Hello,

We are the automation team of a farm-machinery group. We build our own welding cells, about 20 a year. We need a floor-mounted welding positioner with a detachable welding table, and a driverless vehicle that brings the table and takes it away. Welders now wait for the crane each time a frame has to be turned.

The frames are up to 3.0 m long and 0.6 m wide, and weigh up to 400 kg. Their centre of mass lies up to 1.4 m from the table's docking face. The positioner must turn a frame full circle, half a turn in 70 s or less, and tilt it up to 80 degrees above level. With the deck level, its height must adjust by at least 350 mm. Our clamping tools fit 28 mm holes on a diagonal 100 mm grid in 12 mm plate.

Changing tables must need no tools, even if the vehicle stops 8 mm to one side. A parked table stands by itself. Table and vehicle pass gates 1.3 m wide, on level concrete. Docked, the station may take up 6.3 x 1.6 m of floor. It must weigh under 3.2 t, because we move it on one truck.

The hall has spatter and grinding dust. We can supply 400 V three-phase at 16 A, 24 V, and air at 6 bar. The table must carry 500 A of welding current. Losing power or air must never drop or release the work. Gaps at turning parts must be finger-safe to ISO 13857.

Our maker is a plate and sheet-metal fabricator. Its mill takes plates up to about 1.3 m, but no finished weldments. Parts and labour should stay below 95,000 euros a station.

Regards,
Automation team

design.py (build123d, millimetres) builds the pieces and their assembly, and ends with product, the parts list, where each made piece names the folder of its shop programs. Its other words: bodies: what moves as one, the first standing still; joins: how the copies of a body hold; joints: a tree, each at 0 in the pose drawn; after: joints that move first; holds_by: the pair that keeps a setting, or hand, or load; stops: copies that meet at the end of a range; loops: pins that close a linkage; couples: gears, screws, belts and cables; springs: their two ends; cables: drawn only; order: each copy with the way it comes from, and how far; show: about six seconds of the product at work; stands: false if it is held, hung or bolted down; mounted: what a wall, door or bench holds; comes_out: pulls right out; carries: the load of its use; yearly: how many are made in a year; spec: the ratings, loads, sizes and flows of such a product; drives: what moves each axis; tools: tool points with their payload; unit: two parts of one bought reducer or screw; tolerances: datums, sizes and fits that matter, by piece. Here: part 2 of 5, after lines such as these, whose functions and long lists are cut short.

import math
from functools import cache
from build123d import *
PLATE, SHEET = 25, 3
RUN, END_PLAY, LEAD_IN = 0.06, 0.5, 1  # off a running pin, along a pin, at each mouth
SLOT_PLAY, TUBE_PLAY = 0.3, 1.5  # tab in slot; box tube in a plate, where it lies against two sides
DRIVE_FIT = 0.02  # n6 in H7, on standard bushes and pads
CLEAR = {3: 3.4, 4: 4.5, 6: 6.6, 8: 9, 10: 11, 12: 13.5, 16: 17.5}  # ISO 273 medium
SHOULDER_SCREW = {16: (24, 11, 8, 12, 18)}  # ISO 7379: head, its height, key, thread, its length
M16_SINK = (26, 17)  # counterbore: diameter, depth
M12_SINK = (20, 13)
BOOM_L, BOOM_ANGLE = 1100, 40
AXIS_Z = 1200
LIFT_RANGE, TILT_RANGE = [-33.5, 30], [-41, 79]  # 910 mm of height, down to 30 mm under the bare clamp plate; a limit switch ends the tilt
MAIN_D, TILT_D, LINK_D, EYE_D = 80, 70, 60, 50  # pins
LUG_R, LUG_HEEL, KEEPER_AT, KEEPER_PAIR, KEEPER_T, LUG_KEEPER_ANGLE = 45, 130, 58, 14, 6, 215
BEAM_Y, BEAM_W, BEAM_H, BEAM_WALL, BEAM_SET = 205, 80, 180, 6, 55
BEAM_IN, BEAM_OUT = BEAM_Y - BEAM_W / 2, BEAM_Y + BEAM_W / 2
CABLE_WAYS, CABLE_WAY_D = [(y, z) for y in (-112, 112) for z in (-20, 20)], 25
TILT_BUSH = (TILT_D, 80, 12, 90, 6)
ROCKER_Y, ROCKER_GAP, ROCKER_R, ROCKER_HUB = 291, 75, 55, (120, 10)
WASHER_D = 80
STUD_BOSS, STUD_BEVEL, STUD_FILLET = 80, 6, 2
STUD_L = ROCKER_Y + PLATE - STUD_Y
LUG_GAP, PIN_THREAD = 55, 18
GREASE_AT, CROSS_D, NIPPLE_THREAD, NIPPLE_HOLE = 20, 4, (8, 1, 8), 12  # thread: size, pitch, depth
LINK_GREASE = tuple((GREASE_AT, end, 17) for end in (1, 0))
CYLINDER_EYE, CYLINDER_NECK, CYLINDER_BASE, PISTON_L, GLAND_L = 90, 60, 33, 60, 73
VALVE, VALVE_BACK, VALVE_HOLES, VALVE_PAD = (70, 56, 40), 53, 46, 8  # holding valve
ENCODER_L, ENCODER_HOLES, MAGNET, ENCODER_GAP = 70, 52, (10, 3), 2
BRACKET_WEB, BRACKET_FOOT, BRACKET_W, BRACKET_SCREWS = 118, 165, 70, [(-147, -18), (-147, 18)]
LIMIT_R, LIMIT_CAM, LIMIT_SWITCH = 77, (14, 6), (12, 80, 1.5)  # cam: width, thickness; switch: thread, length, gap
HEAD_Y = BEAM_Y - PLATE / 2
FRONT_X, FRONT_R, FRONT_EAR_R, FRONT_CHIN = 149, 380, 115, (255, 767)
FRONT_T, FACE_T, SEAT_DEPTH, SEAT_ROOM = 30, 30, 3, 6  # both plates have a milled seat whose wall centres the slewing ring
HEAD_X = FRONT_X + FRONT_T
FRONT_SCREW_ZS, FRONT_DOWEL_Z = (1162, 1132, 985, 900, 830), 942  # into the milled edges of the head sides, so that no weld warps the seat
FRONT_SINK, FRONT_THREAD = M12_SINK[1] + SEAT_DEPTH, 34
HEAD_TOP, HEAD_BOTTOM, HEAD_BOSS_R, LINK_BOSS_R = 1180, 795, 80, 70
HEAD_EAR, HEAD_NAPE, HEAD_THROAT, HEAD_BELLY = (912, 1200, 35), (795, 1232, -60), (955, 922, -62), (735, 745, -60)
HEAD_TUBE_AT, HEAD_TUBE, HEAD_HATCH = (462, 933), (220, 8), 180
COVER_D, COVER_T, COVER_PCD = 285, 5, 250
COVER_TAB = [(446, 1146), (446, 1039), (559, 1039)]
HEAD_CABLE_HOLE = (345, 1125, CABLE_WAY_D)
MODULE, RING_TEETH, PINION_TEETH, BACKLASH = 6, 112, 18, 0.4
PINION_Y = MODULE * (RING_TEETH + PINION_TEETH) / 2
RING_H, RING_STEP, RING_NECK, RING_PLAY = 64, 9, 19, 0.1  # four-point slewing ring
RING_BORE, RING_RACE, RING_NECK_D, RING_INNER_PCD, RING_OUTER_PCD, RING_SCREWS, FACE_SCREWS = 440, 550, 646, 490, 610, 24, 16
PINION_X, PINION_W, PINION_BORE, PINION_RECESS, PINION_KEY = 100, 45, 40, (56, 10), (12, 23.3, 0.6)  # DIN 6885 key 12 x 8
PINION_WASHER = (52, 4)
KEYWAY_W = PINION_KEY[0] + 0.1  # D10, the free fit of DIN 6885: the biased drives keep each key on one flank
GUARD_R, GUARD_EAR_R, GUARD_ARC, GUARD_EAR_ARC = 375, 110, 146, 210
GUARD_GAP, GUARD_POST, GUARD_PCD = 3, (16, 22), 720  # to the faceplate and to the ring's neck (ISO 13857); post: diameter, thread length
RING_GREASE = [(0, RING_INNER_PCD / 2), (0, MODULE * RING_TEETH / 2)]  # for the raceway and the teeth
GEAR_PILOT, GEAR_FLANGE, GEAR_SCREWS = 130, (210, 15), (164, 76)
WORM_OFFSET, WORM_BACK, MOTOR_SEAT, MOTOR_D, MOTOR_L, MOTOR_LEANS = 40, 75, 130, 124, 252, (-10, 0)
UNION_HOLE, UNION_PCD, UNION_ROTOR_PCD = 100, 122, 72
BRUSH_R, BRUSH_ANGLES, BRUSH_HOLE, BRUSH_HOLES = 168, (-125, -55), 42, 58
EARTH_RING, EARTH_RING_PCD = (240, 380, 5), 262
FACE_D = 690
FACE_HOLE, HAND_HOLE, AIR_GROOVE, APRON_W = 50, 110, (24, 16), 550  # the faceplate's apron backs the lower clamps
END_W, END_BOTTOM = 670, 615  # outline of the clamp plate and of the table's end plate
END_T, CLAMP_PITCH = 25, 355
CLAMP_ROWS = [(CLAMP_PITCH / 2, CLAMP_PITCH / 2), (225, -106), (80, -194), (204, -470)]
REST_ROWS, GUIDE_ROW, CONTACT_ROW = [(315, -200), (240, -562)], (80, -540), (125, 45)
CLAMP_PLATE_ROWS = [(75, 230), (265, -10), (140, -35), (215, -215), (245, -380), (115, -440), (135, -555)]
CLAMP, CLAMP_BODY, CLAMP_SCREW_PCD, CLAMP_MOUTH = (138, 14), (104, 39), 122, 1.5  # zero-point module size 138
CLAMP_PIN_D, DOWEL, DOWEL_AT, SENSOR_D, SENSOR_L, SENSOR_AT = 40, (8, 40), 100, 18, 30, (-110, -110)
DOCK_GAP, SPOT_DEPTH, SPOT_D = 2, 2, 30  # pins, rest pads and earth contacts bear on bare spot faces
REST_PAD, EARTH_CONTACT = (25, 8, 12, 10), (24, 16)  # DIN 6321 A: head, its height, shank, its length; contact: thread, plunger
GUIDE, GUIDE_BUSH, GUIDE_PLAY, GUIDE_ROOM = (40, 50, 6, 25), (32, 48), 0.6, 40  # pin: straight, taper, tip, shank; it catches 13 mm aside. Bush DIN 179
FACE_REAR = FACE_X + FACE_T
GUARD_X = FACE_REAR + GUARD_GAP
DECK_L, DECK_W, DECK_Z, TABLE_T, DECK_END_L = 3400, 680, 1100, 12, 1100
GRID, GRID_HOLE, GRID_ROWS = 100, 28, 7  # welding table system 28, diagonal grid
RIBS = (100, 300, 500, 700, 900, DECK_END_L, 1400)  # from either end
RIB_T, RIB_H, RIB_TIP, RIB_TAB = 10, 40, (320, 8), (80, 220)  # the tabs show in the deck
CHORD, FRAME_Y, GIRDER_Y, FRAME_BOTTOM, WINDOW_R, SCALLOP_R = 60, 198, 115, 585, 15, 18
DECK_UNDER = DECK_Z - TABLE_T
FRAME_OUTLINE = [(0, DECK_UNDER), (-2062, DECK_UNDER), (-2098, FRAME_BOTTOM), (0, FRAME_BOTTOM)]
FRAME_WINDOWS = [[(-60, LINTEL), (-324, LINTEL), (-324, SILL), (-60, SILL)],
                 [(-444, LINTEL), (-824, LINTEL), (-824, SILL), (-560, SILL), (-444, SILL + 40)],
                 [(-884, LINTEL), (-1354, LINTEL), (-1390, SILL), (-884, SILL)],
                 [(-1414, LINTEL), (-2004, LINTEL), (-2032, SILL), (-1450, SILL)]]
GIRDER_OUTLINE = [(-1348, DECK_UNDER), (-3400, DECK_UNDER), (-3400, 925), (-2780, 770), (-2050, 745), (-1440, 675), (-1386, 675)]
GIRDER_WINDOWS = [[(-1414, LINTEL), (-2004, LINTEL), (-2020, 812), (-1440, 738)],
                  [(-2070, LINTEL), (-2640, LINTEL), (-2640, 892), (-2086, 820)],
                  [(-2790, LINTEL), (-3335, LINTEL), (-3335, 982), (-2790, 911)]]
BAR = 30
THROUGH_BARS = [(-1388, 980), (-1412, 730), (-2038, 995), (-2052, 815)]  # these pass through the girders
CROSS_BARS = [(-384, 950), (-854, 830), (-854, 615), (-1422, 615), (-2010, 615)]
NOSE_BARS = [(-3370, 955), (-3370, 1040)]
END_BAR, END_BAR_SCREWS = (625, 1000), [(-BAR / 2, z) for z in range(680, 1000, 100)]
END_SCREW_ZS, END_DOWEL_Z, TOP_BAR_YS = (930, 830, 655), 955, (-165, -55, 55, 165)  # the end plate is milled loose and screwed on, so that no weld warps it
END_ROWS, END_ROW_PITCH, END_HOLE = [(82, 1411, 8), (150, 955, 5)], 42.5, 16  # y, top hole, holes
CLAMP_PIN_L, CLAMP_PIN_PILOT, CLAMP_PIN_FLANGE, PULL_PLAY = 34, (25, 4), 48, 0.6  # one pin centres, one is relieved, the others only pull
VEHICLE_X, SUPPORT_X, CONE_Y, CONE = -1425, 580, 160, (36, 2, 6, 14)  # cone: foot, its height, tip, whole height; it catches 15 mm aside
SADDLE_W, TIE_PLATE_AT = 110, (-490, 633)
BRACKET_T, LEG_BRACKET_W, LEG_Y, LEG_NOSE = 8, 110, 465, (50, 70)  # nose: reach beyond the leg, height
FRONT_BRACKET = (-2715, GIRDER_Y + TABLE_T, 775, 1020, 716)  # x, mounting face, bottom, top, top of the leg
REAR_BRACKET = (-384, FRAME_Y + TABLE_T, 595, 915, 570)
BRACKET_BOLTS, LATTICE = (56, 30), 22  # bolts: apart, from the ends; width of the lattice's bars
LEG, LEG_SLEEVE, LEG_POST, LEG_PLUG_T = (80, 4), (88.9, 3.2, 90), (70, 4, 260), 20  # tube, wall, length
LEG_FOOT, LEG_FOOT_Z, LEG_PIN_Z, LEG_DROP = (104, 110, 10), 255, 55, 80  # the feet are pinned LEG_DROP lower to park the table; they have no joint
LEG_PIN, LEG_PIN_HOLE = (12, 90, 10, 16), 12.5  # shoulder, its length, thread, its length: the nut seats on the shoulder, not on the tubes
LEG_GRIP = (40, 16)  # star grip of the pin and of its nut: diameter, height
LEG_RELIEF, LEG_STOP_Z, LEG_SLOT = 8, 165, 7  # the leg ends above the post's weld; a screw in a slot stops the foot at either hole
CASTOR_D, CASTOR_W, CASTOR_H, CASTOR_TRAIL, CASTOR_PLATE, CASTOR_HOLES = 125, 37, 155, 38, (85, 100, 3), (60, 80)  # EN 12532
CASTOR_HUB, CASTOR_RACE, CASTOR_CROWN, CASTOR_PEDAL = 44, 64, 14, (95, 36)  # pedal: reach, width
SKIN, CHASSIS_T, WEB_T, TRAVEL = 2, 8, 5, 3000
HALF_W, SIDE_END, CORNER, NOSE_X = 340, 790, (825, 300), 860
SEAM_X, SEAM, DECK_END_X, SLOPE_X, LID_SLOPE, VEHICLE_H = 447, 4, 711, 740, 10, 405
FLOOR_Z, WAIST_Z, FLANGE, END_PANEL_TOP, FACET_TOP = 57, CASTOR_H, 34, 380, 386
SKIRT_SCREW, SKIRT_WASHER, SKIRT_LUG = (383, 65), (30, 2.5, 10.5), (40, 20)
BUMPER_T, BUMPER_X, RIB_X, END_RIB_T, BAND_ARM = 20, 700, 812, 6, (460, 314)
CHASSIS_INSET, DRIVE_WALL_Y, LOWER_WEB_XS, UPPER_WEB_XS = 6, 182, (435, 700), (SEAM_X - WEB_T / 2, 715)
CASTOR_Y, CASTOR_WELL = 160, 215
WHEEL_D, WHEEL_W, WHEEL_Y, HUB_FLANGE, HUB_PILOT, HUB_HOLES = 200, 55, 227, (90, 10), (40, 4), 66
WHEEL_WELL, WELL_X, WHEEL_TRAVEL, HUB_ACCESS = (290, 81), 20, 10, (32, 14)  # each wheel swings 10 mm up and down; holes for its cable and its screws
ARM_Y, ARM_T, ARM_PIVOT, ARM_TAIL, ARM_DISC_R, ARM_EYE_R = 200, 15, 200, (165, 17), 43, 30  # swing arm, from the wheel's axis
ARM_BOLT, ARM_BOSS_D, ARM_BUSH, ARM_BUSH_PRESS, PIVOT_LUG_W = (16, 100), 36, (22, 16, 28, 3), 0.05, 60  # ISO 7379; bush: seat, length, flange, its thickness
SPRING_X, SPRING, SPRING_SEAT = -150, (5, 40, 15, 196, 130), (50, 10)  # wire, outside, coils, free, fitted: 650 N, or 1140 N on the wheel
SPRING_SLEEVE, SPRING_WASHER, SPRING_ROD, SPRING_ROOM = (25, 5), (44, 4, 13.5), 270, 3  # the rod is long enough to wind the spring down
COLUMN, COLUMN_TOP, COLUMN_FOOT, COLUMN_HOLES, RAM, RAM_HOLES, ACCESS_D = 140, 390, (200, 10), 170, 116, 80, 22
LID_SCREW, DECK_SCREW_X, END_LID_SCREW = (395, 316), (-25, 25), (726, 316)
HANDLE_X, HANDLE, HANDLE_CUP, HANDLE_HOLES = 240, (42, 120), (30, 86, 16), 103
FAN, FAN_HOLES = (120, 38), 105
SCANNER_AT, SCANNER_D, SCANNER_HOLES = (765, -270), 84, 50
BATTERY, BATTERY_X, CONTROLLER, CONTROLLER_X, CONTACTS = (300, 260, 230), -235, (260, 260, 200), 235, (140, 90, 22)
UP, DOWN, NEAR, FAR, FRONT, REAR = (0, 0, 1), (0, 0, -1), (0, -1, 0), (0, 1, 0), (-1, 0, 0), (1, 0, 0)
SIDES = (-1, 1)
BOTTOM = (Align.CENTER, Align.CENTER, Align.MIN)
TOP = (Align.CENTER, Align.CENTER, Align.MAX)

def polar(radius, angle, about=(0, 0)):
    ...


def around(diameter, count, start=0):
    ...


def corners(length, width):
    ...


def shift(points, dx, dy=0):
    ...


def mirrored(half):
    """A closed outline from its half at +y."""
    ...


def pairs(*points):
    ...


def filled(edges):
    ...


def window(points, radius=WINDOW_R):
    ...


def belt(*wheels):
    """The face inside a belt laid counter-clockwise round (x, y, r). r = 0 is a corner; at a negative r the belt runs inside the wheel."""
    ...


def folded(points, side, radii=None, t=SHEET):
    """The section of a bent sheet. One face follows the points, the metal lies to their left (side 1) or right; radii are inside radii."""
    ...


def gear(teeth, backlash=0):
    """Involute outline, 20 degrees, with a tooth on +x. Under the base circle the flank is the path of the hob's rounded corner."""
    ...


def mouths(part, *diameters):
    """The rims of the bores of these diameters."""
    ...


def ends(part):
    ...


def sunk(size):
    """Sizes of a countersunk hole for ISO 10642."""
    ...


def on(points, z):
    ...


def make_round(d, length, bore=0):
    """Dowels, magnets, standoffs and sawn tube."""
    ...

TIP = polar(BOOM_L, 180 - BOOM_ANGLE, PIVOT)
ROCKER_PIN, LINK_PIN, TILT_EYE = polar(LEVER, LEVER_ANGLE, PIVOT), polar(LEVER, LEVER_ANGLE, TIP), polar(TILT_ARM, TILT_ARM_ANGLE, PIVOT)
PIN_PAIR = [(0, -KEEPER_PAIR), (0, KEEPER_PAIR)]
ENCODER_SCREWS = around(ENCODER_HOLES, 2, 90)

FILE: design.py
@cache
def make_spacer(d, length, bore):
    with BuildPart() as spacer:
        Cylinder(d / 2, length, align=BOTTOM)
        Hole(bore / 2)
        chamfer(ends(spacer), LEAD_IN)
    return spacer.part


@cache
def make_pin(d, length, tapped_ends=1, lead_in=LEAD_IN, grease=()):
    with BuildPart() as pin:
        Cylinder((d - RUN) / 2, length, align=BOTTOM)
        chamfer(ends(pin), lead_in)
        with Locations(*on(PIN_PAIR, length), *on(PIN_PAIR, 0) * (tapped_ends - 1)):
            Hole(6 / 2, PIN_THREAD)
        size, pitch, thread_l = NIPPLE_THREAD
        for x, end, depth in grease:
            with Locations((x, 0, end * length)):
                Hole(size / 2, thread_l)
                Hole((size - pitch) / 2, depth + CROSS_D)
            with Locations(Plane.YZ.offset(d / 2) * Pos(0, abs(end * length - depth))):
                Hole(CROSS_D / 2, d / 2 - x)
    return pin.part


@cache
def make_link_stud():
    with BuildPart() as stud:
        add(make_pin(LINK_D, STUD_L, grease=LINK_GREASE[:1]))
        Cylinder((STUD_BOSS - RUN) / 2, PLATE, align=BOTTOM)
        chamfer(mouths(stud, STUD_BOSS - RUN), LEAD_IN / 2)
        fillet(mouths(stud, LINK_D - RUN).sort_by(Axis.Z)[0], STUD_FILLET)
    return stud.part


@cache
def make_nipple(height=3, shank=6.5):
    """DIN 3405 A, M8 x 1; longer at either end, it takes a 4 mm grease line there."""
    with BuildPart() as nipple:
        with BuildSketch():
            RegularPolygon(9 / 2, 6, major_radius=False)
        extrude(amount=height)
        Cylinder(NIPPLE_THREAD[0] / 2, shank, align=TOP)
        with Locations((0, 0, height)):
            CounterSinkHole(1, 2.5)
    return nipple.part


KEEPER_SCREWS = PIN_PAIR + [(KEEPER_AT, 0)]


@cache
def make_keeper():
    with BuildPart() as keeper:
        extrude(belt((0, 0, 28), (KEEPER_AT, 0, 14)), KEEPER_T)
        with Locations(*on(KEEPER_SCREWS, KEEPER_T)):
            CounterSinkHole(**sunk(6))
        with Locations((GREASE_AT, 0)):
            Hole(NIPPLE_HOLE / 2)
    return keeper.part


@cache
def make_link_washer():
    with BuildPart() as washer:
        Cylinder(WASHER_D / 2, KEEPER_T, align=BOTTOM)
        with Locations(*on(PIN_PAIR, KEEPER_T)):
            CounterSinkHole(**sunk(6))
        with Locations((GREASE_AT, 0)):
            Hole(NIPPLE_HOLE / 2)
    return washer.part


def make_eye(width, way):
    with BuildPart() as eye:
        Cylinder(CYLINDER_EYE / 2, width, rotation=(90, 0, 0))
        with Locations((way * CYLINDER_NECK / 2, 0, 0)):
            Box(CYLINDER_NECK, width - 10, 0.7 * CYLINDER_EYE)
        Cylinder(EYE_D / 2, width, rotation=(90, 0, 0), mode=Mode.SUBTRACT)
    return eye.part


VALVE_SCREWS = around(VALVE_HOLES, 2)


def barrel_front(stroke):
    return CYLINDER_NECK + CYLINDER_BASE + PISTON_L + stroke + GLAND_L


def valve_seat(bore, rod, tube, closed, stroke):
    return barrel_front(stroke) - VALVE_BACK, 0, tube / 2 + VALVE_PAD


@cache
def make_barrel(bore, rod, tube, closed, stroke):
    """Pin along y at the origin, rod toward +x. A steel line runs from the valve pad to the piston side."""
    front = barrel_front(stroke)
    pad = front - VALVE_BACK
    with BuildPart() as barrel:
        with BuildSketch(Plane.YZ.offset(CYLINDER_NECK)):
            Circle(tube / 2)
        extrude(amount=front - CYLINDER_NECK)
        chamfer(barrel.edges().filter_by(GeomType.CIRCLE), 3)
        with Locations((pad, 0, 0)):
            Box(*VALVE[:2], tube / 2 + VALVE_PAD, align=BOTTOM)
            with Locations(*on(VALVE_SCREWS, tube / 2 + VALVE_PAD)):
                Hole(8 / 2, 13)
        with BuildSketch(Plane.YZ.offset(CYLINDER_NECK + CYLINDER_BASE)):
            with Locations((0, tube / 2 + 1)):
                Circle(6)
        extrude(amount=pad - VALVE[0] / 2 - CYLINDER_NECK - CYLINDER_BASE)
        with BuildSketch(Plane.YZ.offset(CYLINDER_NECK + CYLINDER_BASE)):
            Circle(bore / 2)
        extrude(amount=front - GLAND_L - CYLINDER_NECK - CYLINDER_BASE, mode=Mode.SUBTRACT)
        with BuildSketch(Plane.YZ.offset(front)):
            Circle(rod / 2 + 0.05)
        extrude(amount=-GLAND_L, mode=Mode.SUBTRACT)
        add(make_eye(LUG_GAP - 2 * END_PLAY, 1))
    return barrel.part


@cache
def make_rod(bore, rod, tube, closed, stroke):
    """Pin along y at the origin, piston toward -x."""
    tail = CYLINDER_NECK + CYLINDER_BASE - closed
    with BuildPart() as piston:
        with BuildSketch(Plane.YZ.offset(tail)):
            Circle(bore / 2 - 0.05)
        extrude(amount=PISTON_L)
        with BuildSketch(Plane.YZ.offset(tail)):
            Circle(rod / 2)
        extrude(amount=-tail - CYLINDER_NECK)
        add(make_eye(ROCKER_GAP - 2 * END_PLAY, -1))
    return piston.part


@cache
def make_holding_valve():
    with BuildPart() as valve:
        Box(*VALVE, align=BOTTOM)
        with Locations((0, 0, VALVE[2] / 2)):
            Cylinder(11, VALVE[0] + 30, rotation=(0, 90, 0))
        with Locations(*VALVE_SCREWS):
            Hole(CLEAR[8] / 2)
    return valve.part


@cache
def make_encoder():
    with BuildPart() as encoder:
        with BuildSketch():
            SlotOverall(ENCODER_HOLES + 16, 38, rotation=90)
        extrude(amount=5)
        Cylinder(36 / 2, ENCODER_L, align=BOTTOM)
        with Locations(*ENCODER_SCREWS):
            Hole(CLEAR[6] / 2)
    return encoder.part


BRACKET_H = HEAD_Y - BEAM_IN + MAGNET[1] + ENCODER_GAP + ENCODER_L


@cache
def make_encoder_bracket():
    with BuildPart() as bracket:
        with BuildSketch(Plane.XZ):
            add(folded([(-BRACKET_FOOT, 0), (-BRACKET_WEB, 0), (-BRACKET_WEB, BRACKET_H), (25, BRACKET_H)], 1, t=KEEPER_T))
        extrude(amount=BRACKET_W / 2, both=True)
        with Locations(*BRACKET_SCREWS):
            Hole(CLEAR[6] / 2)
        with Locations(*ENCODER_SCREWS):
            Hole(6 / 2)
        with Locations((-LIMIT_R, 0)):
            Hole(LIMIT_SWITCH[0] / 2)
    return bracket.part


@cache
def make_limit_cam():
    """On the boom's inner fork cap. The switch on the head sees it only within the tilt range."""
    width, t = LIMIT_CAM
    with BuildPart() as cam:
        with BuildSketch(Plane.XZ.rotated((0, 0, 180 - BOOM_ANGLE + TILT_RANGE[0]))):
            with Locations((LIMIT_R, t / 2)):
                Rectangle(width, t)
        revolve(axis=Axis.Z, revolution_arc=TILT_RANGE[1] - TILT_RANGE[0])
    return cam.part


# ---------------------------------------------------------------- head
COVER_SCREWS = around(COVER_PCD, 4, 45)
HEAD_TAPS = [(HEAD_TUBE_AT[0] - TIP[0] + x, HEAD_TUBE_AT[1] - TIP[1] + y) for x, y in COVER_SCREWS] + BRACKET_SCREWS
GEAR_HOLES = corners(*GEAR_SCREWS)
GEAR_SEATS = [Pos(side * PINION_Y, 0) * Rot(0, 0, lean) for side, lean in zip(SIDES, MOTOR_LEANS)]
BRUSHES, BRUSH_SCREWS = [polar(BRUSH_R, angle) for angle in BRUSH_ANGLES], around(BRUSH_HOLES, 2)
RING_INNER_HOLES, RING_OUTER_HOLES = around(RING_INNER_PCD, RING_SCREWS, 180 / RING_SCREWS), around(RING_OUTER_PCD, FACE_SCREWS, 180 / FACE_SCREWS)
UNION_SCREWS, ROTOR_SCREWS, EARTH_RING_SCREWS = around(UNION_PCD, 4, 45), around(UNION_ROTOR_PCD, 4), around(EARTH_RING_PCD, 6)
CLAMPS, CLAMP_PLATE_SCREWS, REST_PADS, GUIDES, EARTH_CONTACTS = pairs(*CLAMP_ROWS), pairs(*CLAMP_PLATE_ROWS), pairs(*REST_ROWS), pairs(GUIDE_ROW), pairs(CONTACT_ROW)
CLAMP_SCREWS, DOWELS, GUARD_POSTS = around(CLAMP_SCREW_PCD, 6), around(2 * DOWEL_AT, 2, 90), around(GUARD_PCD, 4, 45)
FRONT_SCREWS, FRONT_DOWELS = pairs(*[(BEAM_Y, z - AXIS_Z) for z in FRONT_SCREW_ZS]), pairs((BEAM_Y, FRONT_DOWEL_Z - AXIS_Z))
FRONT_SEAT, FACE_SEAT = (RING_BORE - RING_PLAY, RING_RACE + SEAT_ROOM), (RING_RACE - SEAT_ROOM, RING_NECK_D)
AIR_RUNS = list(zip([(0, 0), (0, 0), *CLAMPS], CLAMPS))  # two chains, from the union through four clamps each


@cache
def make_head_side():
    """Its origin is the tilt pin."""
    wheels = [(HEAD_X, HEAD_TOP, 0), (HEAD_X, HEAD_BOTTOM, 0), HEAD_BELLY, (*LINK_PIN, LINK_BOSS_R), HEAD_THROAT, (*TIP, HEAD_BOSS_R), HEAD_EAR, HEAD_NAPE]
    with BuildPart() as side:
        extrude(belt(*[(x - TIP[0], z - TIP[1], r) for x, z, r in wheels]), PLATE)
        for at, d in ((TIP, TILT_BUSH[1]), (LINK_PIN, LINK_D), (HEAD_TUBE_AT, HEAD_HATCH), (HEAD_CABLE_HOLE[:2], HEAD_CABLE_HOLE[2])):
            with Locations((at[0] - TIP[0], at[1] - TIP[1])):
                Hole(d / 2)
        chamfer(mouths(side, TILT_BUSH[1], LINK_D), LEAD_IN)
        with Locations(*HEAD_TAPS):
            Hole(6 / 2)
        for heights, d, depth in ((FRONT_SCREW_ZS, 12, FRONT_THREAD), ([FRONT_DOWEL_Z], DOWEL[0], DOWEL[1] / 2 + 3)):
            with Locations(Plane.YZ.offset(HEAD_X - TIP[0])), Locations(*[(z - TIP[1], PLATE / 2) for z in heights]):
                Hole(d / 2, depth)
    return side.part


@cache
def make_front_plate():
    """Back on top. The island inside the seat centres the inner ring."""
    with BuildPart() as plate:
        with BuildSketch():
            Circle(FRONT_R)
            with Locations(*GEAR_SEATS):
                Circle(FRONT_EAR_R)
            Rectangle(2 * FRONT_CHIN[0], AXIS_Z - FRONT_CHIN[1], align=(Align.CENTER, Align.MAX))
        extrude(amount=FRONT_T)
        with BuildSketch():
            Circle(FRONT_SEAT[1] / 2)
            Circle(FRONT_SEAT[0] / 2, mode=Mode.SUBTRACT)
        extrude(amount=SEAT_DEPTH, mode=Mode.SUBTRACT)
        Hole(UNION_HOLE / 2)
        with Locations(*FRONT_SCREWS):
            Hole(CLEAR[12] / 2)
            Hole(M12_SINK[0] / 2, FRONT_SINK)
        for points, d in ((FRONT_DOWELS, DOWEL[0]), (GUARD_POSTS, CLEAR[8]), (RING_GREASE, NIPPLE_THREAD[0])):
            with Locations(*points):
                Hole(d / 2)
        with Locations(*GEAR_SEATS):
            Hole(GEAR_PILOT / 2)
            with Locations(*GEAR_HOLES):
                Hole(12 / 2)
        with Locations(*RING_INNER_HOLES):
            Hole(16 / 2)
        with Locations(*BRUSHES):
            Hole(BRUSH_HOLE / 2)
            with Locations(*BRUSH_SCREWS):
                Hole(6 / 2)
        with Locations(*UNION_SCREWS):
            Hole(6 / 2)
    return plate.part


@cache
def make_cover():
    with BuildPart() as cover:
        Cylinder(COVER_D / 2, COVER_T, align=BOTTOM)
        with Locations(*on(COVER_SCREWS, COVER_T)):
            CounterSinkHole(**sunk(6))
    return cover.part


@cache
def make_cover_tab():
    with BuildPart() as tab:
        with BuildSketch():
            Polygon(*[(x - HEAD_TUBE_AT[0], z - HEAD_TUBE_AT[1]) for x, z in COVER_TAB], align=None)
            Circle(COVER_D / 2 + 5, mode=Mode.SUBTRACT)
        extrude(amount=COVER_T)
    return tab.part


@cache
def make_guard_face():
    with BuildPart() as face:
        with BuildSketch():
            Circle(GUARD_R)
            with Locations(*GEAR_SEATS):
                Circle(GUARD_EAR_R)
            Circle(RING_NECK_D / 2 + GUARD_GAP, mode=Mode.SUBTRACT)
        extrude(amount=SHEET)
    return face.part


GUARD_W = FRONT_X - GUARD_X - SHEET


@cache
def make_guard_rim(radius, arc):
    with BuildPart() as rim:
        with BuildSketch(Plane.XZ.rotated((0, 0, -arc / 2))):
            with Locations((radius, 0)):
                Rectangle(SHEET, GUARD_W, align=(Align.MAX, Align.MIN))
        revolve(axis=Axis.Z, revolution_arc=arc)
    return rim.part


@cache
def make_guard_post():
    with BuildPart() as post:
        Cylinder(GUARD_POST[0] / 2, GUARD_W, align=BOTTOM)
        with Locations((0, 0, GUARD_W)):
            Hole(8 / 2, GUARD_POST[1])
    return post.part


@cache
def make_inner_ring():
    with BuildPart() as ring:
        Cylinder(RING_RACE / 2 - 0.1, RING_H, align=BOTTOM)
        with Locations((0, 0, (RING_H - RING_STEP) / 2)):
            Cylinder(RING_RACE / 2 + 8, 20)
        Hole(RING_BORE / 2)
        chamfer(mouths(ring, RING_BORE), LEAD_IN)
        with Locations(*RING_INNER_HOLES):
            Hole(CLEAR[16] / 2)
            Hole(M16_SINK[0] / 2, M16_SINK[1])
    return ring.part


@cache
def make_outer_ring():
    with BuildPart() as ring:
        with BuildSketch(Plane.XY.offset(RING_NECK)):
            add(gear(RING_TEETH), rotation=180 / RING_TEETH)
        extrude(amount=RING_H - RING_NECK)
        Cylinder((RING_NECK_D - RING_PLAY) / 2, RING_NECK, align=BOTTOM)
        chamfer(mouths(ring, RING_NECK_D - RING_PLAY).sort_by(Axis.Z)[0], LEAD_IN)
        Hole(RING_RACE / 2)
        with Locations((0, 0, (RING_H + RING_STEP) / 2)):
            Cylinder(RING_RACE / 2 + 8.1, 20.2, mode=Mode.SUBTRACT)
        with Locations(*RING_OUTER_HOLES):
            Hole(16 / 2, 32)
    return ring.part


@cache
def make_pinion():
    with BuildPart() as pinion:
        extrude(gear(PINION_TEETH, BACKLASH), PINION_W)
        with Locations((0, 0, PINION_W)):
            CounterBoreHole(PINION_BORE / 2, PINION_RECESS[0] / 2, PINION_RECESS[1])
        chamfer(mouths(pinion, PINION_BORE), LEAD_IN)
        fillet(mouths(pinion, PINION_RECESS[0]).sort_by(Axis.Z)[0], PINION_KEY[2])
        with BuildSketch():
            RectangleRounded(PINION_KEY[1], KEYWAY_W, PINION_KEY[2], align=(Align.MIN, Align.CENTER))
        extrude(amount=PINION_W, mode=Mode.SUBTRACT)
    return pinion.part


@cache
def make_pinion_washer():
    with BuildPart() as washer:
        Cylinder(PINION_WASHER[0] / 2, PINION_WASHER[1], align=BOTTOM)
        Hole(CLEAR[10] / 2)
    return washer.part


WORM_LINE = Plane((-WORM_OFFSET, 0, WORM_BACK), (1, 0, 0), (0, 1, 0))
PINION_SEAT = PINION_X + PINION_W - HEAD_X  # from the gearbox's flange
SHAFT_END = PINION_SEAT - PINION_W + PINION_RECESS[1] + 1


@cache
def make_gearbox():
    with BuildPart() as box:
        Cylinder((GEAR_PILOT - RUN) / 2, 10, align=TOP)
        Cylinder(GEAR_FLANGE[0] / 2, GEAR_FLANGE[1], align=BOTTOM)
        Cylinder(75, WORM_BACK - 48, align=BOTTOM)
        with BuildSketch(Plane.XY.offset(WORM_BACK - 48)):
            with Locations((-8, 0)):
                RectangleRounded(120, 120, 8)
        extrude(amount=100)
        with BuildSketch(WORM_LINE.offset(60)):
            Circle(28)
        extrude(amount=MOTOR_SEAT - 60)
        with BuildSketch(WORM_LINE.offset(MOTOR_SEAT)):
            RectangleRounded(100, 100, 20)
        extrude(amount=-30)
        with Locations(*GEAR_HOLES):
            Hole(CLEAR[12] / 2)
        with Locations((0, 0, WORM_BACK)):
            Cylinder(34, 26, mode=Mode.SUBTRACT)
            Cylinder(25.05, 2 * WORM_BACK, align=TOP, mode=Mode.SUBTRACT)
        with BuildSketch(WORM_LINE.offset(-45)):
            Circle(7.05)
        extrude(amount=MOTOR_SEAT + 45, mode=Mode.SUBTRACT)
    return box.part


@cache
def make_gearbox_output():
    with BuildPart() as shaft:
        with Locations((0, 0, PINION_SEAT)):
            Cylinder(25, WORM_BACK - PINION_SEAT, align=BOTTOM)
            Cylinder((PINION_BORE - RUN / 2) / 2, PINION_SEAT - SHAFT_END, align=TOP)
        with Locations((0, 0, WORM_BACK)):
            Cylinder(32, 25)
        with BuildSketch(Plane.XY.offset(PINION_SEAT - 2)):
            RectangleRounded(PINION_KEY[1] - 0.3, PINION_KEY[0] - 0.04, PINION_KEY[2], align=(Align.MIN, Align.CENTER))
        extrude(amount=-30)
        with Locations((0, 0, SHAFT_END)):
            Hole(10 / 2, 24)
    return shaft.part


@cache
def make_motor():
    """Stator housing with the brake under its fan cowl, and the terminal box toward the rear."""
    with BuildPart() as motor:
        with BuildSketch(WORM_LINE.offset(MOTOR_SEAT)):
            Circle(MOTOR_D / 2 - 9)
            with PolarLocations(MOTOR_D / 2 - 8, 24):
                Rectangle(10, 3)
        extrude(amount=0.6 * MOTOR_L)
        with BuildSketch(WORM_LINE.offset(MOTOR_SEAT + MOTOR_L)):
            Circle(MOTOR_D / 2 + 2)
        extrude(amount=-0.4 * MOTOR_L)
        fillet(motor.edges().group_by(Axis.Y)[-1], 12)
        with Locations((-WORM_OFFSET, MOTOR_SEAT + 90, WORM_BACK + 45)):
            Box(86, 96, 82, align=BOTTOM)
        with BuildSketch(WORM_LINE.offset(MOTOR_SEAT + 20)):
            Circle(31)
        extrude(amount=110, mode=Mode.SUBTRACT)
        with BuildSketch(WORM_LINE.offset(MOTOR_SEAT)):
            Circle(7.05)
        extrude(amount=MOTOR_L - 40, mode=Mode.SUBTRACT)
    return motor.part


@cache
def make_motor_rotor():
    with BuildPart() as rotor:
        with BuildSketch(WORM_LINE.offset(-44.8)):
            Circle(7)
        extrude(amount=MOTOR_SEAT + MOTOR_L + 4.6)
        with BuildSketch(WORM_LINE.offset(MOTOR_SEAT + 35)):
            Circle(30.5)
        extrude(amount=80)
    return rotor.part


UNION_NOSE = FACE_REAR - HEAD_X  # the faceplate's back, from the union's flange


@cache
def make_union_stator():
    with BuildPart() as stator:
        Cylinder(UNION_PCD / 2 + 10, 10, align=BOTTOM)
        Cylinder(42, 75, align=BOTTOM)
        Cylinder(29, 115, align=BOTTOM)
        Cylinder(42, -UNION_NOSE - 12, align=TOP)
        with Locations((0, 0, 70)):
            Cylinder(20.05, 70 - UNION_NOSE, align=TOP, mode=Mode.SUBTRACT)
        with Locations((0, 0, -40)):
            Cylinder(26.1, 10.2, mode=Mode.SUBTRACT)
        with Locations(*UNION_SCREWS):
            Hole(CLEAR[6] / 2)
    return stator.part


@cache
def make_union_rotor():
    with BuildPart() as rotor:
        with Locations((0, 0, UNION_NOSE)):
            Cylinder(45, 10, align=BOTTOM)
            Cylinder(20, 69 - UNION_NOSE, align=BOTTOM)
        with Locations((0, 0, -40)):
            Cylinder(26, 10)
        with Locations(*ROTOR_SCREWS):
            Hole(6 / 2)
    return rotor.part


@cache
def make_brush():
    with BuildPart() as brush:
        with BuildSketch():
            SlotOverall(BRUSH_HOLES + 16, 48)
        extrude(amount=6)
        Cylinder(20, 70, align=TOP)
        Cylinder(10, 24, align=BOTTOM)
        Box(25, 25, -UNION_NOSE - EARTH_RING[2], align=TOP)
        with Locations(*BRUSH_SCREWS):
            Hole(CLEAR[6] / 2)
    return brush.part


@cache
def make_earth_ring():
    with BuildPart() as ring:
        Cylinder(EARTH_RING[1] / 2, EARTH_RING[2], align=BOTTOM)
        Hole(EARTH_RING[0] / 2)
        with Locations(*on(EARTH_RING_SCREWS, EARTH_RING[2])):
            CounterSinkHole(**sunk(6))
    return ring.part


@cache
def make_faceplate():
    """Front face on top. Pockets and grooves take the clamps with their lines; the seat's outer wall centres it on the geared ring."""
    with BuildPart() as plate:
        with BuildSketch() as outline:
            Circle(FACE_D / 2)
            Rectangle(APRON_W, AXIS_Z - END_BOTTOM, align=(Align.CENTER, Align.MAX))
            fillet(outline.vertices().filter_by(lambda v: v.Y < -1), 30)
        extrude(amount=FACE_T)
        with BuildSketch():
            Circle(FACE_SEAT[1] / 2)
            Circle(FACE_SEAT[0] / 2, mode=Mode.SUBTRACT)
        extrude(amount=SEAT_DEPTH, mode=Mode.SUBTRACT)
        Hole(FACE_HOLE / 2)
        with BuildSketch(Plane.XY.offset(FACE_T)):
            with Locations(*CLAMPS):
                Circle(CLAMP_BODY[0] / 2 + 1)
            for run in [*AIR_RUNS, ((0, 0), SENSOR_AT)]:
                SlotArc(Edge.make_line(*run), AIR_GROOVE[0])
        extrude(amount=-AIR_GROOVE[1], mode=Mode.SUBTRACT)
        with Locations(*on(RING_OUTER_HOLES, FACE_T)):
            CounterBoreHole(CLEAR[16] / 2, M16_SINK[0] / 2, M16_SINK[1])
        with Locations(*on(ROTOR_SCREWS, FACE_T)):
            CounterSinkHole(**sunk(6))
        for points, d in ((CLAMP_PLATE_SCREWS, 16), (EARTH_RING_SCREWS, 6), (DOWELS, DOWEL[0]), (GUIDES, GUIDE_ROOM)):
            with Locations(*points):
                Hole(d / 2)
    return plate.part


def end_outline():
    return belt((-END_W / 2 + 10, END_BOTTOM - AXIS_Z + 10, 10), (END_W / 2 - 10, END_BOTTOM - AXIS_Z + 10, 10), (0, 0, END_W / 2))


@cache
def make_clamp_plate():
    """Front face on top. It is piped and wired on the bench; the lines are joined to the union through the hand hole."""
    with BuildPart() as plate:
        extrude(end_outline(), PLATE)
        with Locations(*on(CLAMPS, PLATE)):
            CounterBoreHole(CLAMP_BODY[0] / 2 + 1, CLAMP[0] / 2, CLAMP[1])
            with Locations(*CLAMP_SCREWS):
                Hole(8 / 2)
        with Locations(*on(CLAMP_PLATE_SCREWS, PLATE)):
            CounterBoreHole(CLEAR[16] / 2, M16_SINK[0] / 2, M16_SINK[1])
        with Locations(*on(REST_PADS, PLATE)):
            Hole(SPOT_D / 2, SPOT_DEPTH)
        for points, d in ((DOWELS, DOWEL[0]), (GUIDES, GUIDE_BUSH[1]), (EARTH_CONTACTS, EARTH_CONTACT[0]), ([SENSOR_AT], SENSOR_D)):
            with Locations(*points):
                Hole(d / 2)
        Hole(HAND_HOLE / 2)
    return plate.part


@cache
def make_clamp():
    """Seating face at z = 0. Springs drive its two slides into the pin's groove; air opens them."""
    with BuildPart() as clamp:
        Cylinder((CLAMP[0] - RUN) / 2, CLAMP[1], align=TOP)
        Cylinder(CLAMP_BODY[0] / 2, CLAMP_BODY[1], align=TOP)
        Hole(CLAMP_PIN_D / 2, CLAMP_BODY[1] - 3)
        chamfer(mouths(clamp, CLAMP_PIN_D).sort_by(Axis.Z)[-1], CLAMP_MOUTH)
        with Locations(*CLAMP_SCREWS):
            CounterBoreHole(CLEAR[8] / 2, 14 / 2, 8.5)
    return clamp.part


@cache
def make_proximity_switch(d, length):
    """Its sensing face is at z = 0."""
    with BuildPart() as switch:
        Cylinder(d / 2, length, align=TOP)
    return switch.part


@cache
def make_earth_contact():
    """The docked table holds its plunger 3 mm in."""
    with BuildPart() as contact:
        Cylinder(EARTH_CONTACT[0] / 2, PLATE - 1, align=TOP)
        Cylinder(EARTH_CONTACT[1] / 2, DOCK_GAP + SPOT_DEPTH, align=BOTTOM)
    return contact.part


@cache
def make_guide_bush():
    with BuildPart() as bush:
        Cylinder((GUIDE_BUSH[1] + DRIVE_FIT) / 2, PLATE, align=TOP)
        Hole(GUIDE_BUSH[0] / 2)
        fillet(mouths(bush, GUIDE_BUSH[0]).sort_by(Axis.Z)[-1], 4)
        chamfer(mouths(bush, GUIDE_BUSH[1] + DRIVE_FIT).sort_by(Axis.Z)[0], LEAD_IN)
    return bush.part


# ---------------------------------------------------------------- table
RIB_XS = [*RIBS, *[DECK_L - x for x in RIBS[::-1]]]
DIAGONAL_YS = [at.position.Y for at in GridLocations(0, GRID, 1, GRID_ROWS - 1)]
BESIDE_TABS = [y for y in DIAGONAL_YS if not RIB_TAB[0] < abs(y) < RIB_TAB[1]]
CASTOR_SCREWS = corners(*CASTOR_HOLES)
END_SCREWS = pairs(*[(FRAME_Y - BAR / 2, z - AXIS_Z) for z in END_SCREW_ZS]) + [(y, DECK_UNDER - BAR / 2 - AXIS_Z) for y in TOP_BAR_YS]
END_DOWELS = pairs((FRAME_Y - BAR / 2, END_DOWEL_Z - AXIS_Z))
PIN_SPOT_D, PILOT_DEPTH = CLAMP_PIN_FLANGE + 2, SPOT_DEPTH + CLAMP_PIN_PILOT[1] + END_PLAY
REST_DEPTH = REST_PAD[1] - DOCK_GAP - SPOT_DEPTH
REST_HOLE_DEPTH = REST_DEPTH + REST_PAD[3] + 2
PIN_TOP = SPOT_DEPTH + DOCK_GAP + CLAMP_PIN_L


def bracket_bolts(x, face, bottom, top, leg):
    apart, margin = BRACKET_BOLTS
    return [(x + side * apart / 2, z) for side in SIDES for z in (bottom + margin, (bottom + top) / 2, top - margin)]


@cache
def make_deck(start, length):
    ribs = [x - start for x in RIB_XS if start <= x <= start + length]
    with BuildPart() as deck:
        with BuildSketch():
            Rectangle(length, DECK_W, align=(Align.MIN, Align.CENTER))
            with Locations(*[(x, side * sum(RIB_TAB) / 2) for x in ribs for side in SIDES]):
                Rectangle(RIB_T + SLOT_PLAY, RIB_TAB[1] - RIB_TAB[0] + SLOT_PLAY, mode=Mode.SUBTRACT)
        extrude(amount=TABLE_T)
        with Locations((length / 2, 0)), GridLocations(GRID, GRID, length // GRID, GRID_ROWS):
            Hole(GRID_HOLE / 2)
        with Locations(*[(x, y) for x in range(GRID, length, GRID) for y in (BESIDE_TABS if x in ribs else DIAGONAL_YS)]):
            Hole(GRID_HOLE / 2)
    return deck.part


@cache
def make_rib():
    """Its origin is the middle of the deck's underside."""
    (tip, tip_h), (tab_in, tab_out) = RIB_TIP, RIB_TAB
    half = [(tab_in, 0), (tab_in, TABLE_T - 0.5), (tab_out, TABLE_T - 0.5), (tab_out, 0), (tip, 0), (tip, -tip_h), (tip - 2 * RIB_H, -RIB_H)]
    with BuildPart() as rib:
        with BuildSketch():
            Polygon(*half[::-1], *[(-y, z) for y, z in half], align=None)
            with Locations(*[(side * (y + TABLE_T / 2), -RIB_H) for y in (GIRDER_Y, FRAME_Y) for side in SIDES]):
                Rectangle(TABLE_T + SLOT_PLAY, RIB_H, mode=Mode.SUBTRACT)
        extrude(amount=RIB_T)
        with Locations(*[(y, 0) for y in BESIDE_TABS]):
            Hole(SCALLOP_R)
    return rib.part


def truss(outline, windows):
    """A side plate with its windows, and the half-laps for the ribs."""
    with BuildSketch() as plate:
        Polygon(*outline, align=None)
        add([window(points) for points in windows], mode=Mode.SUBTRACT)
        with Locations(*[(-x, DECK_UNDER) for x in RIB_XS if outline[1][0] < -x < outline[0][0]]):
            Rectangle(RIB_T + SLOT_PLAY, RIB_H, mode=Mode.SUBTRACT)
    return plate.sketch


@cache
def make_side_frame():
    """The scallops leave room for clamping bolts under the deck's holes."""
    with BuildPart() as frame:
        extrude(truss(FRAME_OUTLINE, FRAME_WINDOWS), TABLE_T)
        with Locations(*[(-x, DECK_UNDER) for x in range(GRID // 2, -FRAME_OUTLINE[1][0] - GRID // 2, GRID)]):
            Hole(SCALLOP_R)
        with Locations(*THROUGH_BARS, *CROSS_BARS, *END_BAR_SCREWS):
            Hole(CLEAR[12] / 2)
        with Locations(*bracket_bolts(*REAR_BRACKET)):
            Hole(12 / 2)
    return frame.part

@cache
def make_girder():
    with BuildPart() as girder:
        with BuildSketch():
            add(truss(GIRDER_OUTLINE, GIRDER_WINDOWS))
            with Locations(*THROUGH_BARS):
                Rectangle(BAR + SLOT_PLAY, BAR + SLOT_PLAY, mode=Mode.SUBTRACT)
        extrude(amount=TABLE_T)
        with Locations(*NOSE_BARS):
            Hole(CLEAR[12] / 2)
        with Locations(*bracket_bolts(*FRONT_BRACKET)):
            Hole(12 / 2)
    return girder.part


@cache
def make_bar(length):
    with BuildPart() as bar:
        Box(BAR, BAR, length)
        with Locations((0, 0, -length / 2), (0, 0, length / 2)):
            Cylinder(12 / 2, 2 * 26, mode=Mode.SUBTRACT)
    return bar.part


@cache
def make_end_bar():
    with BuildPart() as bar:
        with Locations((0, END_BAR[0])):
            Box(BAR, END_BAR[1] - END_BAR[0], BAR, align=(Align.CENTER, Align.MIN, Align.CENTER))
        with Locations(*[(0, z) for _, z in END_BAR_SCREWS]):
            Hole(12 / 2)
        for heights, d in ((END_SCREW_ZS, 12), ([END_DOWEL_Z], DOWEL[0])):
            with Locations(Plane.YZ), Locations(*[(z, 0) for z in heights]):
                Hole(d / 2)
    return bar.part


@cache
def make_top_bar():
    with BuildPart() as bar:
        Box(BAR, BAR, 2 * FRAME_Y)
        with Locations(Plane.YZ), Locations(*[(0, y) for y in TOP_BAR_YS]):
            Hole(12 / 2)
    return bar.part


@cache
def make_end_plate():
    """The face toward the table is on top. The seats on the other face are milled in one set-up."""
    with BuildPart() as plate:
        extrude(end_outline(), END_T)
        with Locations(*[(side * y, top - k * END_ROW_PITCH - AXIS_Z) for y, top, count in END_ROWS for k in range(count) for side in SIDES]):
            Hole(END_HOLE / 2)
        with Locations(*CLAMPS, *GUIDES, *EARTH_CONTACTS):
            Hole(PIN_SPOT_D / 2, SPOT_DEPTH)
        with Locations(*CLAMPS):
            Hole(CLAMP_PIN_PILOT[0] / 2, PILOT_DEPTH)
        with Locations(*on(CLAMPS[:2], END_T)):
            CounterSinkHole(**sunk(16))
        with Locations(*CLAMPS[2:]):
            Hole(12 / 2)
        with Locations(*GUIDES):
            Hole(GUIDE[3] / 2)
        with Locations(*REST_PADS):
            Hole(SPOT_D / 2, REST_DEPTH)
            Hole(REST_PAD[2] / 2, REST_HOLE_DEPTH)
        with Locations(*END_SCREWS):
            Hole(CLEAR[12] / 2)
            Hole(M12_SINK[0] / 2, M12_SINK[1])
        with Locations(*END_DOWELS):
            Hole(DOWEL[0] / 2)
    return plate.part


@cache
def make_clamp_pin(play, tapped=False, relieved=False):
    """Its flange bears on the clamp's face, and a slow cone leads its collar into the seat."""
    r, foot = (CLAMP_PIN_D - play) / 2, SPOT_DEPTH + DOCK_GAP
    stem = [(r, 0), (r, 5), (r - CLAMP_MOUTH, 11), (r - 6, 13), (r - 6, 20), (r - 2, 24), (r - 2, 26), (r - 7, CLAMP_PIN_L), (0, CLAMP_PIN_L)]
    with BuildPart() as pin:
        with BuildSketch(Plane.XZ):
            Polygon((0, 0), (CLAMP_PIN_FLANGE / 2, 0), (CLAMP_PIN_FLANGE / 2, foot), *shift(stem, 0, foot), align=None)
        revolve(axis=Axis.Z)
        Cylinder((CLAMP_PIN_PILOT[0] - RUN) / 2, CLAMP_PIN_PILOT[1], align=TOP)
        if relieved:
            with BuildSketch(Plane.XY.offset(foot)):
                Circle(r + 1)
                Polygon(*mirrored([(1 - r, 1), (-5, r + 0.5), (5, r + 0.5), (r - 1, 1)]), align=None, mode=Mode.SUBTRACT)
            extrude(amount=13, mode=Mode.SUBTRACT)
        if tapped:
            Hole(16 / 2, 26)
        else:
            with Locations((0, 0, PIN_TOP)):
                CounterBoreHole(CLEAR[12] / 2, M12_SINK[0] / 2, M12_SINK[1])
    return pin.part


@cache
def make_rest_pad():
    head, height, shank, length = REST_PAD
    with BuildPart() as pad:
        Cylinder(head / 2, height, align=BOTTOM)
        Cylinder((shank + DRIVE_FIT) / 2, length, align=TOP)
        chamfer(ends(pad), LEAD_IN)
    return pad.part


@cache
def make_guide_pin():
    """Tip down. Its straight part is in the bush before a clamp pin meets its clamp."""
    straight, taper, tip, shank = GUIDE
    r = (GUIDE_BUSH[0] - GUIDE_PLAY) / 2
    with BuildPart() as pin:
        with BuildSketch(Plane.XZ):
            Polygon((0, 0), (tip / 2, 0), (r, taper), (r, taper + straight), (0, taper + straight), align=None)
        revolve(axis=Axis.Z)
        with Locations((0, 0, taper + straight)):
            Cylinder((shank + 0.05) / 2, END_T - SPOT_DEPTH, align=BOTTOM)
        chamfer(pin.edges().sort_by(Axis.Z)[-1], LEAD_IN)
    return pin.part


@cache
def make_saddle():
    with BuildPart() as saddle:
        Box(SADDLE_W, 2 * FRAME_Y, TABLE_T, align=BOTTOM)
        with Locations((0, -CONE_Y), (0, CONE_Y)):
            Hole(CONE[0] / 2 + 0.5)
    return saddle.part


@cache
def make_lattice(x, face, bottom, top, leg):
    """One cheek of a leg bracket, (y, z), with three windows."""
    root, tip = face + BRACKET_T, LEG_Y + LEG_NOSE[0]
    a, b, c, d, e = (root, top), (root, bottom), (LEG_Y - LEG_NOSE[0], leg), (tip, leg), (tip, leg + LEG_NOSE[1])
    knee = ((a[0] + e[0]) / 2, (a[1] + e[1]) / 2)
    with BuildPart() as cheek:
        with BuildSketch():
            Polygon(a, b, c, d, e, align=None)
            for points in ((a, b, knee), (b, c, knee), (c, e, knee)):
                sides = [math.dist(points[k - 2], points[k - 1]) for k in range(3)]
                centre = sum((Vector(p) * s for p, s in zip(points, sides)), Vector()) / sum(sides)
                inradius = 2 * filled(Wire.make_polygon(points).edges()).area / sum(sides)
                add(window([centre + (Vector(p) - centre) * (1 - 0.7 * LATTICE / inradius) for p in points], BRACKET_T), mode=Mode.SUBTRACT)
        extrude(amount=BRACKET_T)
    return cheek.part


@cache
def make_bracket_back(x, face, bottom, top, leg):
    with BuildPart() as back:
        with Locations((0, (bottom + top) / 2)):
            Box(LEG_BRACKET_W + 10, top - bottom, BRACKET_T, align=BOTTOM)
        with Locations(*bracket_bolts(0, face, bottom, top, leg)):
            Hole(CLEAR[12] / 2)
    return back.part


@cache
def make_leg_seat():
    with BuildPart() as seat:
        Box(LEG_BRACKET_W - 2 * BRACKET_T, 2 * LEG_NOSE[0], TABLE_T, align=BOTTOM)
        Hole(CLEAR[16] / 2)
    return seat.part


@cache
def make_leg_tube(d, wall, length, *heights):
    with BuildPart() as tube:
        add(make_round(d, length, d - 2 * wall))
        with BuildSketch(Plane.YZ):
            with Locations(*[(0, z) for z in heights]):
                Circle(LEG_PIN_HOLE / 2)
        extrude(amount=d, both=True, mode=Mode.SUBTRACT)
    return tube.part


@cache
def make_leg(bracket):
    with BuildPart() as leg:
        add(make_leg_tube(*LEG, bracket[4] - LEG_FOOT_Z - LEG_FOOT[2] - LEG_RELIEF, LEG_PIN_Z - LEG_RELIEF))
        with BuildSketch(Plane.YZ):
            with Locations((0, LEG_STOP_Z - LEG_RELIEF)):
                Circle(6 / 2)
        extrude(amount=-LEG[0], mode=Mode.SUBTRACT)
    return leg.part


@cache
def make_leg_post():
    with BuildPart() as post:
        add(make_leg_tube(*LEG_POST, LEG_PIN_Z, LEG_PIN_Z + LEG_DROP))
        with BuildSketch(Plane.YZ):
            with Locations((0, LEG_STOP_Z + LEG_DROP / 2)):
                SlotCenterToCenter(LEG_DROP, LEG_SLOT, rotation=90)
        extrude(amount=-LEG_POST[0], mode=Mode.SUBTRACT)
    return post.part


@cache
def make_shoulder_screw(d, length):
    head, height, key, thread, thread_l = SHOULDER_SCREW[d]
    with BuildPart() as screw:
        Cylinder(head / 2, height, align=BOTTOM)
        Cylinder(d / 2, length, align=TOP)
        Cylinder(thread / 2, length + thread_l, align=TOP)
        with BuildSketch(Plane.XY.offset(height)):
            RegularPolygon(key / 2, 6, major_radius=False)
        extrude(amount=-5, mode=Mode.SUBTRACT)
    return screw.part


@cache
def make_leg_grip(bore=0):
    """Star grip; with a bore it is the hand nut."""
    with BuildPart() as grip:
        with BuildSketch():
            Circle(LEG_GRIP[0] / 2)
            with PolarLocations(LEG_GRIP[0] / 2 + 2, 5):
                Circle(6, mode=Mode.SUBTRACT)
        extrude(amount=LEG_GRIP[1])
        if bore:
            Hole(bore / 2)
    return grip.part


@cache
def make_leg_pin():
    d, length, thread, thread_l = LEG_PIN
    with BuildPart() as leg_pin:
        add(make_leg_grip())
        Cylinder(d / 2, length, align=TOP)
        Cylinder(thread / 2, length + thread_l, align=TOP)
    return leg_pin.part


@cache
def make_leg_foot():
    with BuildPart() as foot:
        with BuildSketch():
            RectangleRounded(*LEG_FOOT[:2], 8)
        extrude(amount=LEG_FOOT[2])
        with Locations(*CASTOR_SCREWS):
            Hole(8 / 2)
    return foot.part


CASTOR_AXLE = Plane((-CASTOR_TRAIL, 0, CASTOR_D / 2 - CASTOR_H), REAR, NEAR)


@cache
def make_castor_plate():
    """Top plate with the upper ball race and the king pin."""
    with BuildPart() as plate:
        Box(*CASTOR_PLATE, align=TOP)
        fillet(plate.edges().filter_by(Axis.Z), 7.5)
        with Locations(*CASTOR_SCREWS):
            Hole(CLEAR[8] / 2)
        with BuildSketch(Plane.XZ):
            Polygon((0, -3), (0, -20), (6, -20), (9, -17.2), (6, -17.2), (6, -8), (29, -8), (23, -3), align=None)
        revolve(axis=Axis.Z)
    return plate.part


@cache
def make_castor_fork(pedal=False):
    with BuildPart() as fork:
        with BuildSketch(Plane.YZ):
            add(folded([(-CASTOR_HUB / 2, -CASTOR_H), (-CASTOR_HUB / 2, -CASTOR_CROWN - SHEET), (CASTOR_HUB / 2, -CASTOR_CROWN - SHEET), (CASTOR_HUB / 2, -CASTOR_H)], 1))
        extrude(amount=CASTOR_D, both=True)
        with BuildSketch(Plane.XZ):
            add(belt((CASTOR_RACE / 2, -25, 0), (CASTOR_RACE / 2, 0, 0), (-CASTOR_RACE / 2, 0, 0), (-CASTOR_TRAIL, CASTOR_D / 2 - CASTOR_H, 13)))
        extrude(amount=CASTOR_D, both=True, mode=Mode.INTERSECT)
        with Locations((0, 0, -CASTOR_CROWN)):
            Cone(CASTOR_RACE / 2, 29, 5.8, align=BOTTOM)
        Hole(12.2 / 2, 25)
        with Locations(CASTOR_AXLE):
            Cylinder(10 / 2, CASTOR_HUB + 22)
        for side in SIDES:
            with BuildSketch(CASTOR_AXLE.offset(side * (CASTOR_HUB / 2 + SHEET))):
                RegularPolygon(8, 6, major_radius=False)
            extrude(amount=side * 6.5)
        if pedal:
            with BuildSketch(Plane.XZ):
                add(folded([(-CASTOR_RACE / 3, -CASTOR_CROWN - SHEET), (15 - CASTOR_PEDAL[0], -CASTOR_CROWN - SHEET), (-CASTOR_PEDAL[0], -2 * CASTOR_CROWN)], -1))
            extrude(amount=CASTOR_PEDAL[1] / 2, both=True)
    return fork.part


@cache
def make_castor_wheel():
    with BuildPart() as wheel:
        with Locations(CASTOR_AXLE):
            Cylinder(CASTOR_D / 2, CASTOR_W)
            fillet(wheel.edges().filter_by(GeomType.CIRCLE), 6)
            with Locations((0, 0, -CASTOR_W / 2), (0, 0, CASTOR_W / 2)):
                Cylinder(CASTOR_D / 3, 0.6 * CASTOR_W, mode=Mode.SUBTRACT)
            Cylinder(11, CASTOR_HUB - 0.4)
            Hole(10.2 / 2)
    return wheel.part


@cache
def make_nut(d, key, height):
    with BuildPart() as nut:
        with BuildSketch():
            RegularPolygon(key / 2, 6, major_radius=False)
        extrude(amount=height)
        Hole(d / 2)
    return nut.part


# ---------------------------------------------------------------- vehicle
FLOOR_TOP, WAIST_TOP, TOP_FRAME_Z = FLOOR_Z + CHASSIS_T, WAIST_Z + CHASSIS_T, VEHICLE_H - 2 * SKIN - WEB_T
NOSE_R = (CORNER[1] ** 2 + (NOSE_X - CORNER[0]) ** 2) / (2 * (NOSE_X - CORNER[0]))
NOSE_ARC = 2 * math.degrees(math.asin((CORNER[1] - SKIN / 2) / NOSE_R))
NOSE_CENTRE = Location((NOSE_X - NOSE_R, 0), 180)
INSIDE_W = HALF_W - CHASSIS_INSET
CASTORS = corners(2 * SUPPORT_X, 2 * CASTOR_Y)
RIB_SCREWS = [(RIB_X + 14, y) for y in (-130, 0, 130)]
ARM_SCREWS = [(BAND_ARM[0] + 20, side * (BAND_ARM[1] + INSIDE_W) / 2) for side in SIDES]
SCANNER_WAY = (SCANNER_AT[0], SCANNER_AT[1] + SCANNER_D)
SCANNER_SCREWS, HUB_SCREWS = around(SCANNER_HOLES, 2), around(HUB_HOLES, 4, 45)
COLUMN_SCREWS, RAM_SCREWS, FAN_SCREWS = corners(COLUMN_HOLES, COLUMN_HOLES), corners(RAM_HOLES, RAM_HOLES), corners(FAN_HOLES, FAN_HOLES)
LID_SCREWS, END_LID_SCREWS = corners(2 * LID_SCREW[0], 2 * LID_SCREW[1]), [(END_LID_SCREW[0], side * END_LID_SCREW[1]) for side in SIDES]
DECK_SCREWS = [(SUPPORT_X + dx, side * LID_SCREW[1]) for dx in DECK_SCREW_X for side in SIDES]
HANDLE_SCREWS, CONTACT_SCREWS = around(HANDLE_HOLES, 2, 90), around(CONTACTS[0] - 20, 2)
TRACK_Y, HUB_SEAT_Y, PIVOT_LUG_Y = WHEEL_Y + WHEEL_W / 2, ARM_Y + ARM_T, DRIVE_WALL_Y + ARM_BOLT[1] - CHASSIS_T
SPRINGS = [(SPRING_X, side * TRACK_Y) for side in SIDES]
ARM_BOSS_Y = DRIVE_WALL_Y + CHASSIS_T + END_PLAY + ARM_BUSH[3]
ARM_BOSS_L = PIVOT_LUG_Y - END_PLAY - ARM_BUSH[3] - ARM_BOSS_Y
SPRING_TOP = WHEEL_D / 2 + SPRING[4]


def turned(points):
    """The points at both ends of the vehicle."""
    return [(end * x, end * y) for end in SIDES for x, y in points]


def feet_of(box):
    return corners(box[0] - 40, box[1] + 30)


def nose(start, inset=0):
    """The vehicle's plan from x = start to its end."""
    way = Vector(CORNER) - Vector(SIDE_END, HALF_W)
    with BuildSketch() as plan:
        inward = way.normalized().rotate(Axis.Z, -90) * inset
        a, b = Vector(SIDE_END, HALF_W) - way + inward, Vector(CORNER) + 3 * way + inward
        Polygon(*mirrored([(start, HALF_W + 40), (a.X, a.Y), (b.X, b.Y)]), align=None)
        Rectangle(4 * NOSE_X, 2 * (HALF_W - inset), mode=Mode.INTERSECT)
        with Locations(NOSE_CENTRE):
            Circle(NOSE_R - inset, mode=Mode.INTERSECT)
    return plan.sketch


def chassis_plan():
    with BuildSketch() as plan:
        add(nose(0, CHASSIS_INSET))
        mirror(about=Plane.YZ)
    return plan.sketch


@cache
def make_chassis_floor():
    with BuildPart() as floor:
        with BuildSketch():
            add(chassis_plan())
            with Locations(*CASTORS):
                Circle(CASTOR_WELL / 2, mode=Mode.SUBTRACT)
            with Locations(*mirrored([(WELL_X, (DRIVE_WALL_Y + CHASSIS_T + TRACK_Y + WHEEL_WELL[1] / 2) / 2)])):
                Rectangle(WHEEL_WELL[0], TRACK_Y + WHEEL_WELL[1] / 2 - DRIVE_WALL_Y - CHASSIS_T, mode=Mode.SUBTRACT)
            with Locations(*corners(2 * SKIRT_SCREW[0], 2 * (HALF_W - SKIN))):
                Rectangle(SKIRT_LUG[0] + SLOT_PLAY, 2 * SKIRT_LUG[1], mode=Mode.SUBTRACT)
        extrude(amount=CHASSIS_T)
        Hole(CABLE_WAY_D / 2)
        with Locations(*SPRINGS):
            Hole(CLEAR[12] / 2)
        with Locations(*turned(RIB_SCREWS + ARM_SCREWS)):
            Hole(CLEAR[6] / 2)
        with Locations(*[Pos(x, y) * Rot(180, 0, 0) for x, y in turned(shift(SCANNER_SCREWS, *SCANNER_AT))]):
            CounterSinkHole(**sunk(6))
        with Locations(*shift(feet_of(BATTERY), BATTERY_X), *shift(feet_of(CONTROLLER), CONTROLLER_X), *CONTACT_SCREWS):
            Hole(6 / 2)
    return floor.part


@cache
def make_waist_plate():
    """The castors hang under it, and the lift columns stand on it."""
    with BuildPart() as waist:
        with BuildSketch():
            add(chassis_plan())
            RectangleRounded(2 * LOWER_WEB_XS[0] - 30, 2 * DRIVE_WALL_Y - 16, 20, mode=Mode.SUBTRACT)
            with Locations(*turned([(0, TRACK_Y)])):
                RectangleRounded(WHEEL_D, WHEEL_WELL[1], 8, mode=Mode.SUBTRACT)
            with Locations(*SPRINGS):
                Circle(SPRING[1] / 2 + SPRING_ROOM, mode=Mode.SUBTRACT)
        extrude(amount=CHASSIS_T)
        with Locations(*CASTORS), Locations(*CASTOR_SCREWS):
            Hole(8 / 2)
        with Locations(*turned(shift(COLUMN_SCREWS, SUPPORT_X))):
            Hole(8 / 2)
        with Locations(*turned(RIB_SCREWS)):
            Hole(6 / 2)
        with Locations(*turned([SCANNER_WAY])):
            Hole(CABLE_WAY_D / 2)
    return waist.part


@cache
def make_top_frame():
    with BuildPart() as frame:
        with BuildSketch():
            Rectangle(2 * SLOPE_X, 2 * INSIDE_W)
            RectangleRounded(2 * SEAM_X - 40, 2 * (HALF_W - FLANGE) - 20, 20, mode=Mode.SUBTRACT)
            with Locations(*turned([(SUPPORT_X, 0)])):
                RectangleRounded(COLUMN_FOOT[0] + 20, 2 * (HALF_W - FLANGE) - 20, 20, mode=Mode.SUBTRACT)
        extrude(amount=WEB_T)
        with Locations(*LID_SCREWS, *turned(DECK_SCREWS + END_LID_SCREWS)):
            Hole(4 / 2)
    return frame.part


@cache
def make_drive_wall():
    with BuildPart() as wall:
        with Locations((0, FLOOR_TOP)):
            Box(2 * LOWER_WEB_XS[0], WAIST_Z - FLOOR_TOP, CHASSIS_T, align=(Align.CENTER, Align.MIN, Align.MIN))
        with Locations((0, WHEEL_D / 2)):
            Hole(HUB_ACCESS[0] / 2)
            with Locations(*HUB_SCREWS):
                Hole(HUB_ACCESS[1] / 2)
            with Locations((ARM_PIVOT, 0)):
                Hole((ARM_BOLT[0] + SLOT_PLAY) / 2)
    return wall.part


@cache
def make_pivot_lug():
    with BuildPart() as lug:
        with Locations((0, FLOOR_TOP - WHEEL_D / 2)):
            Box(PIVOT_LUG_W, WAIST_Z - FLOOR_TOP, CHASSIS_T, align=(Align.CENTER, Align.MIN, Align.MIN))
        Hole((ARM_BOLT[0] + SLOT_PLAY) / 2)
    return lug.part
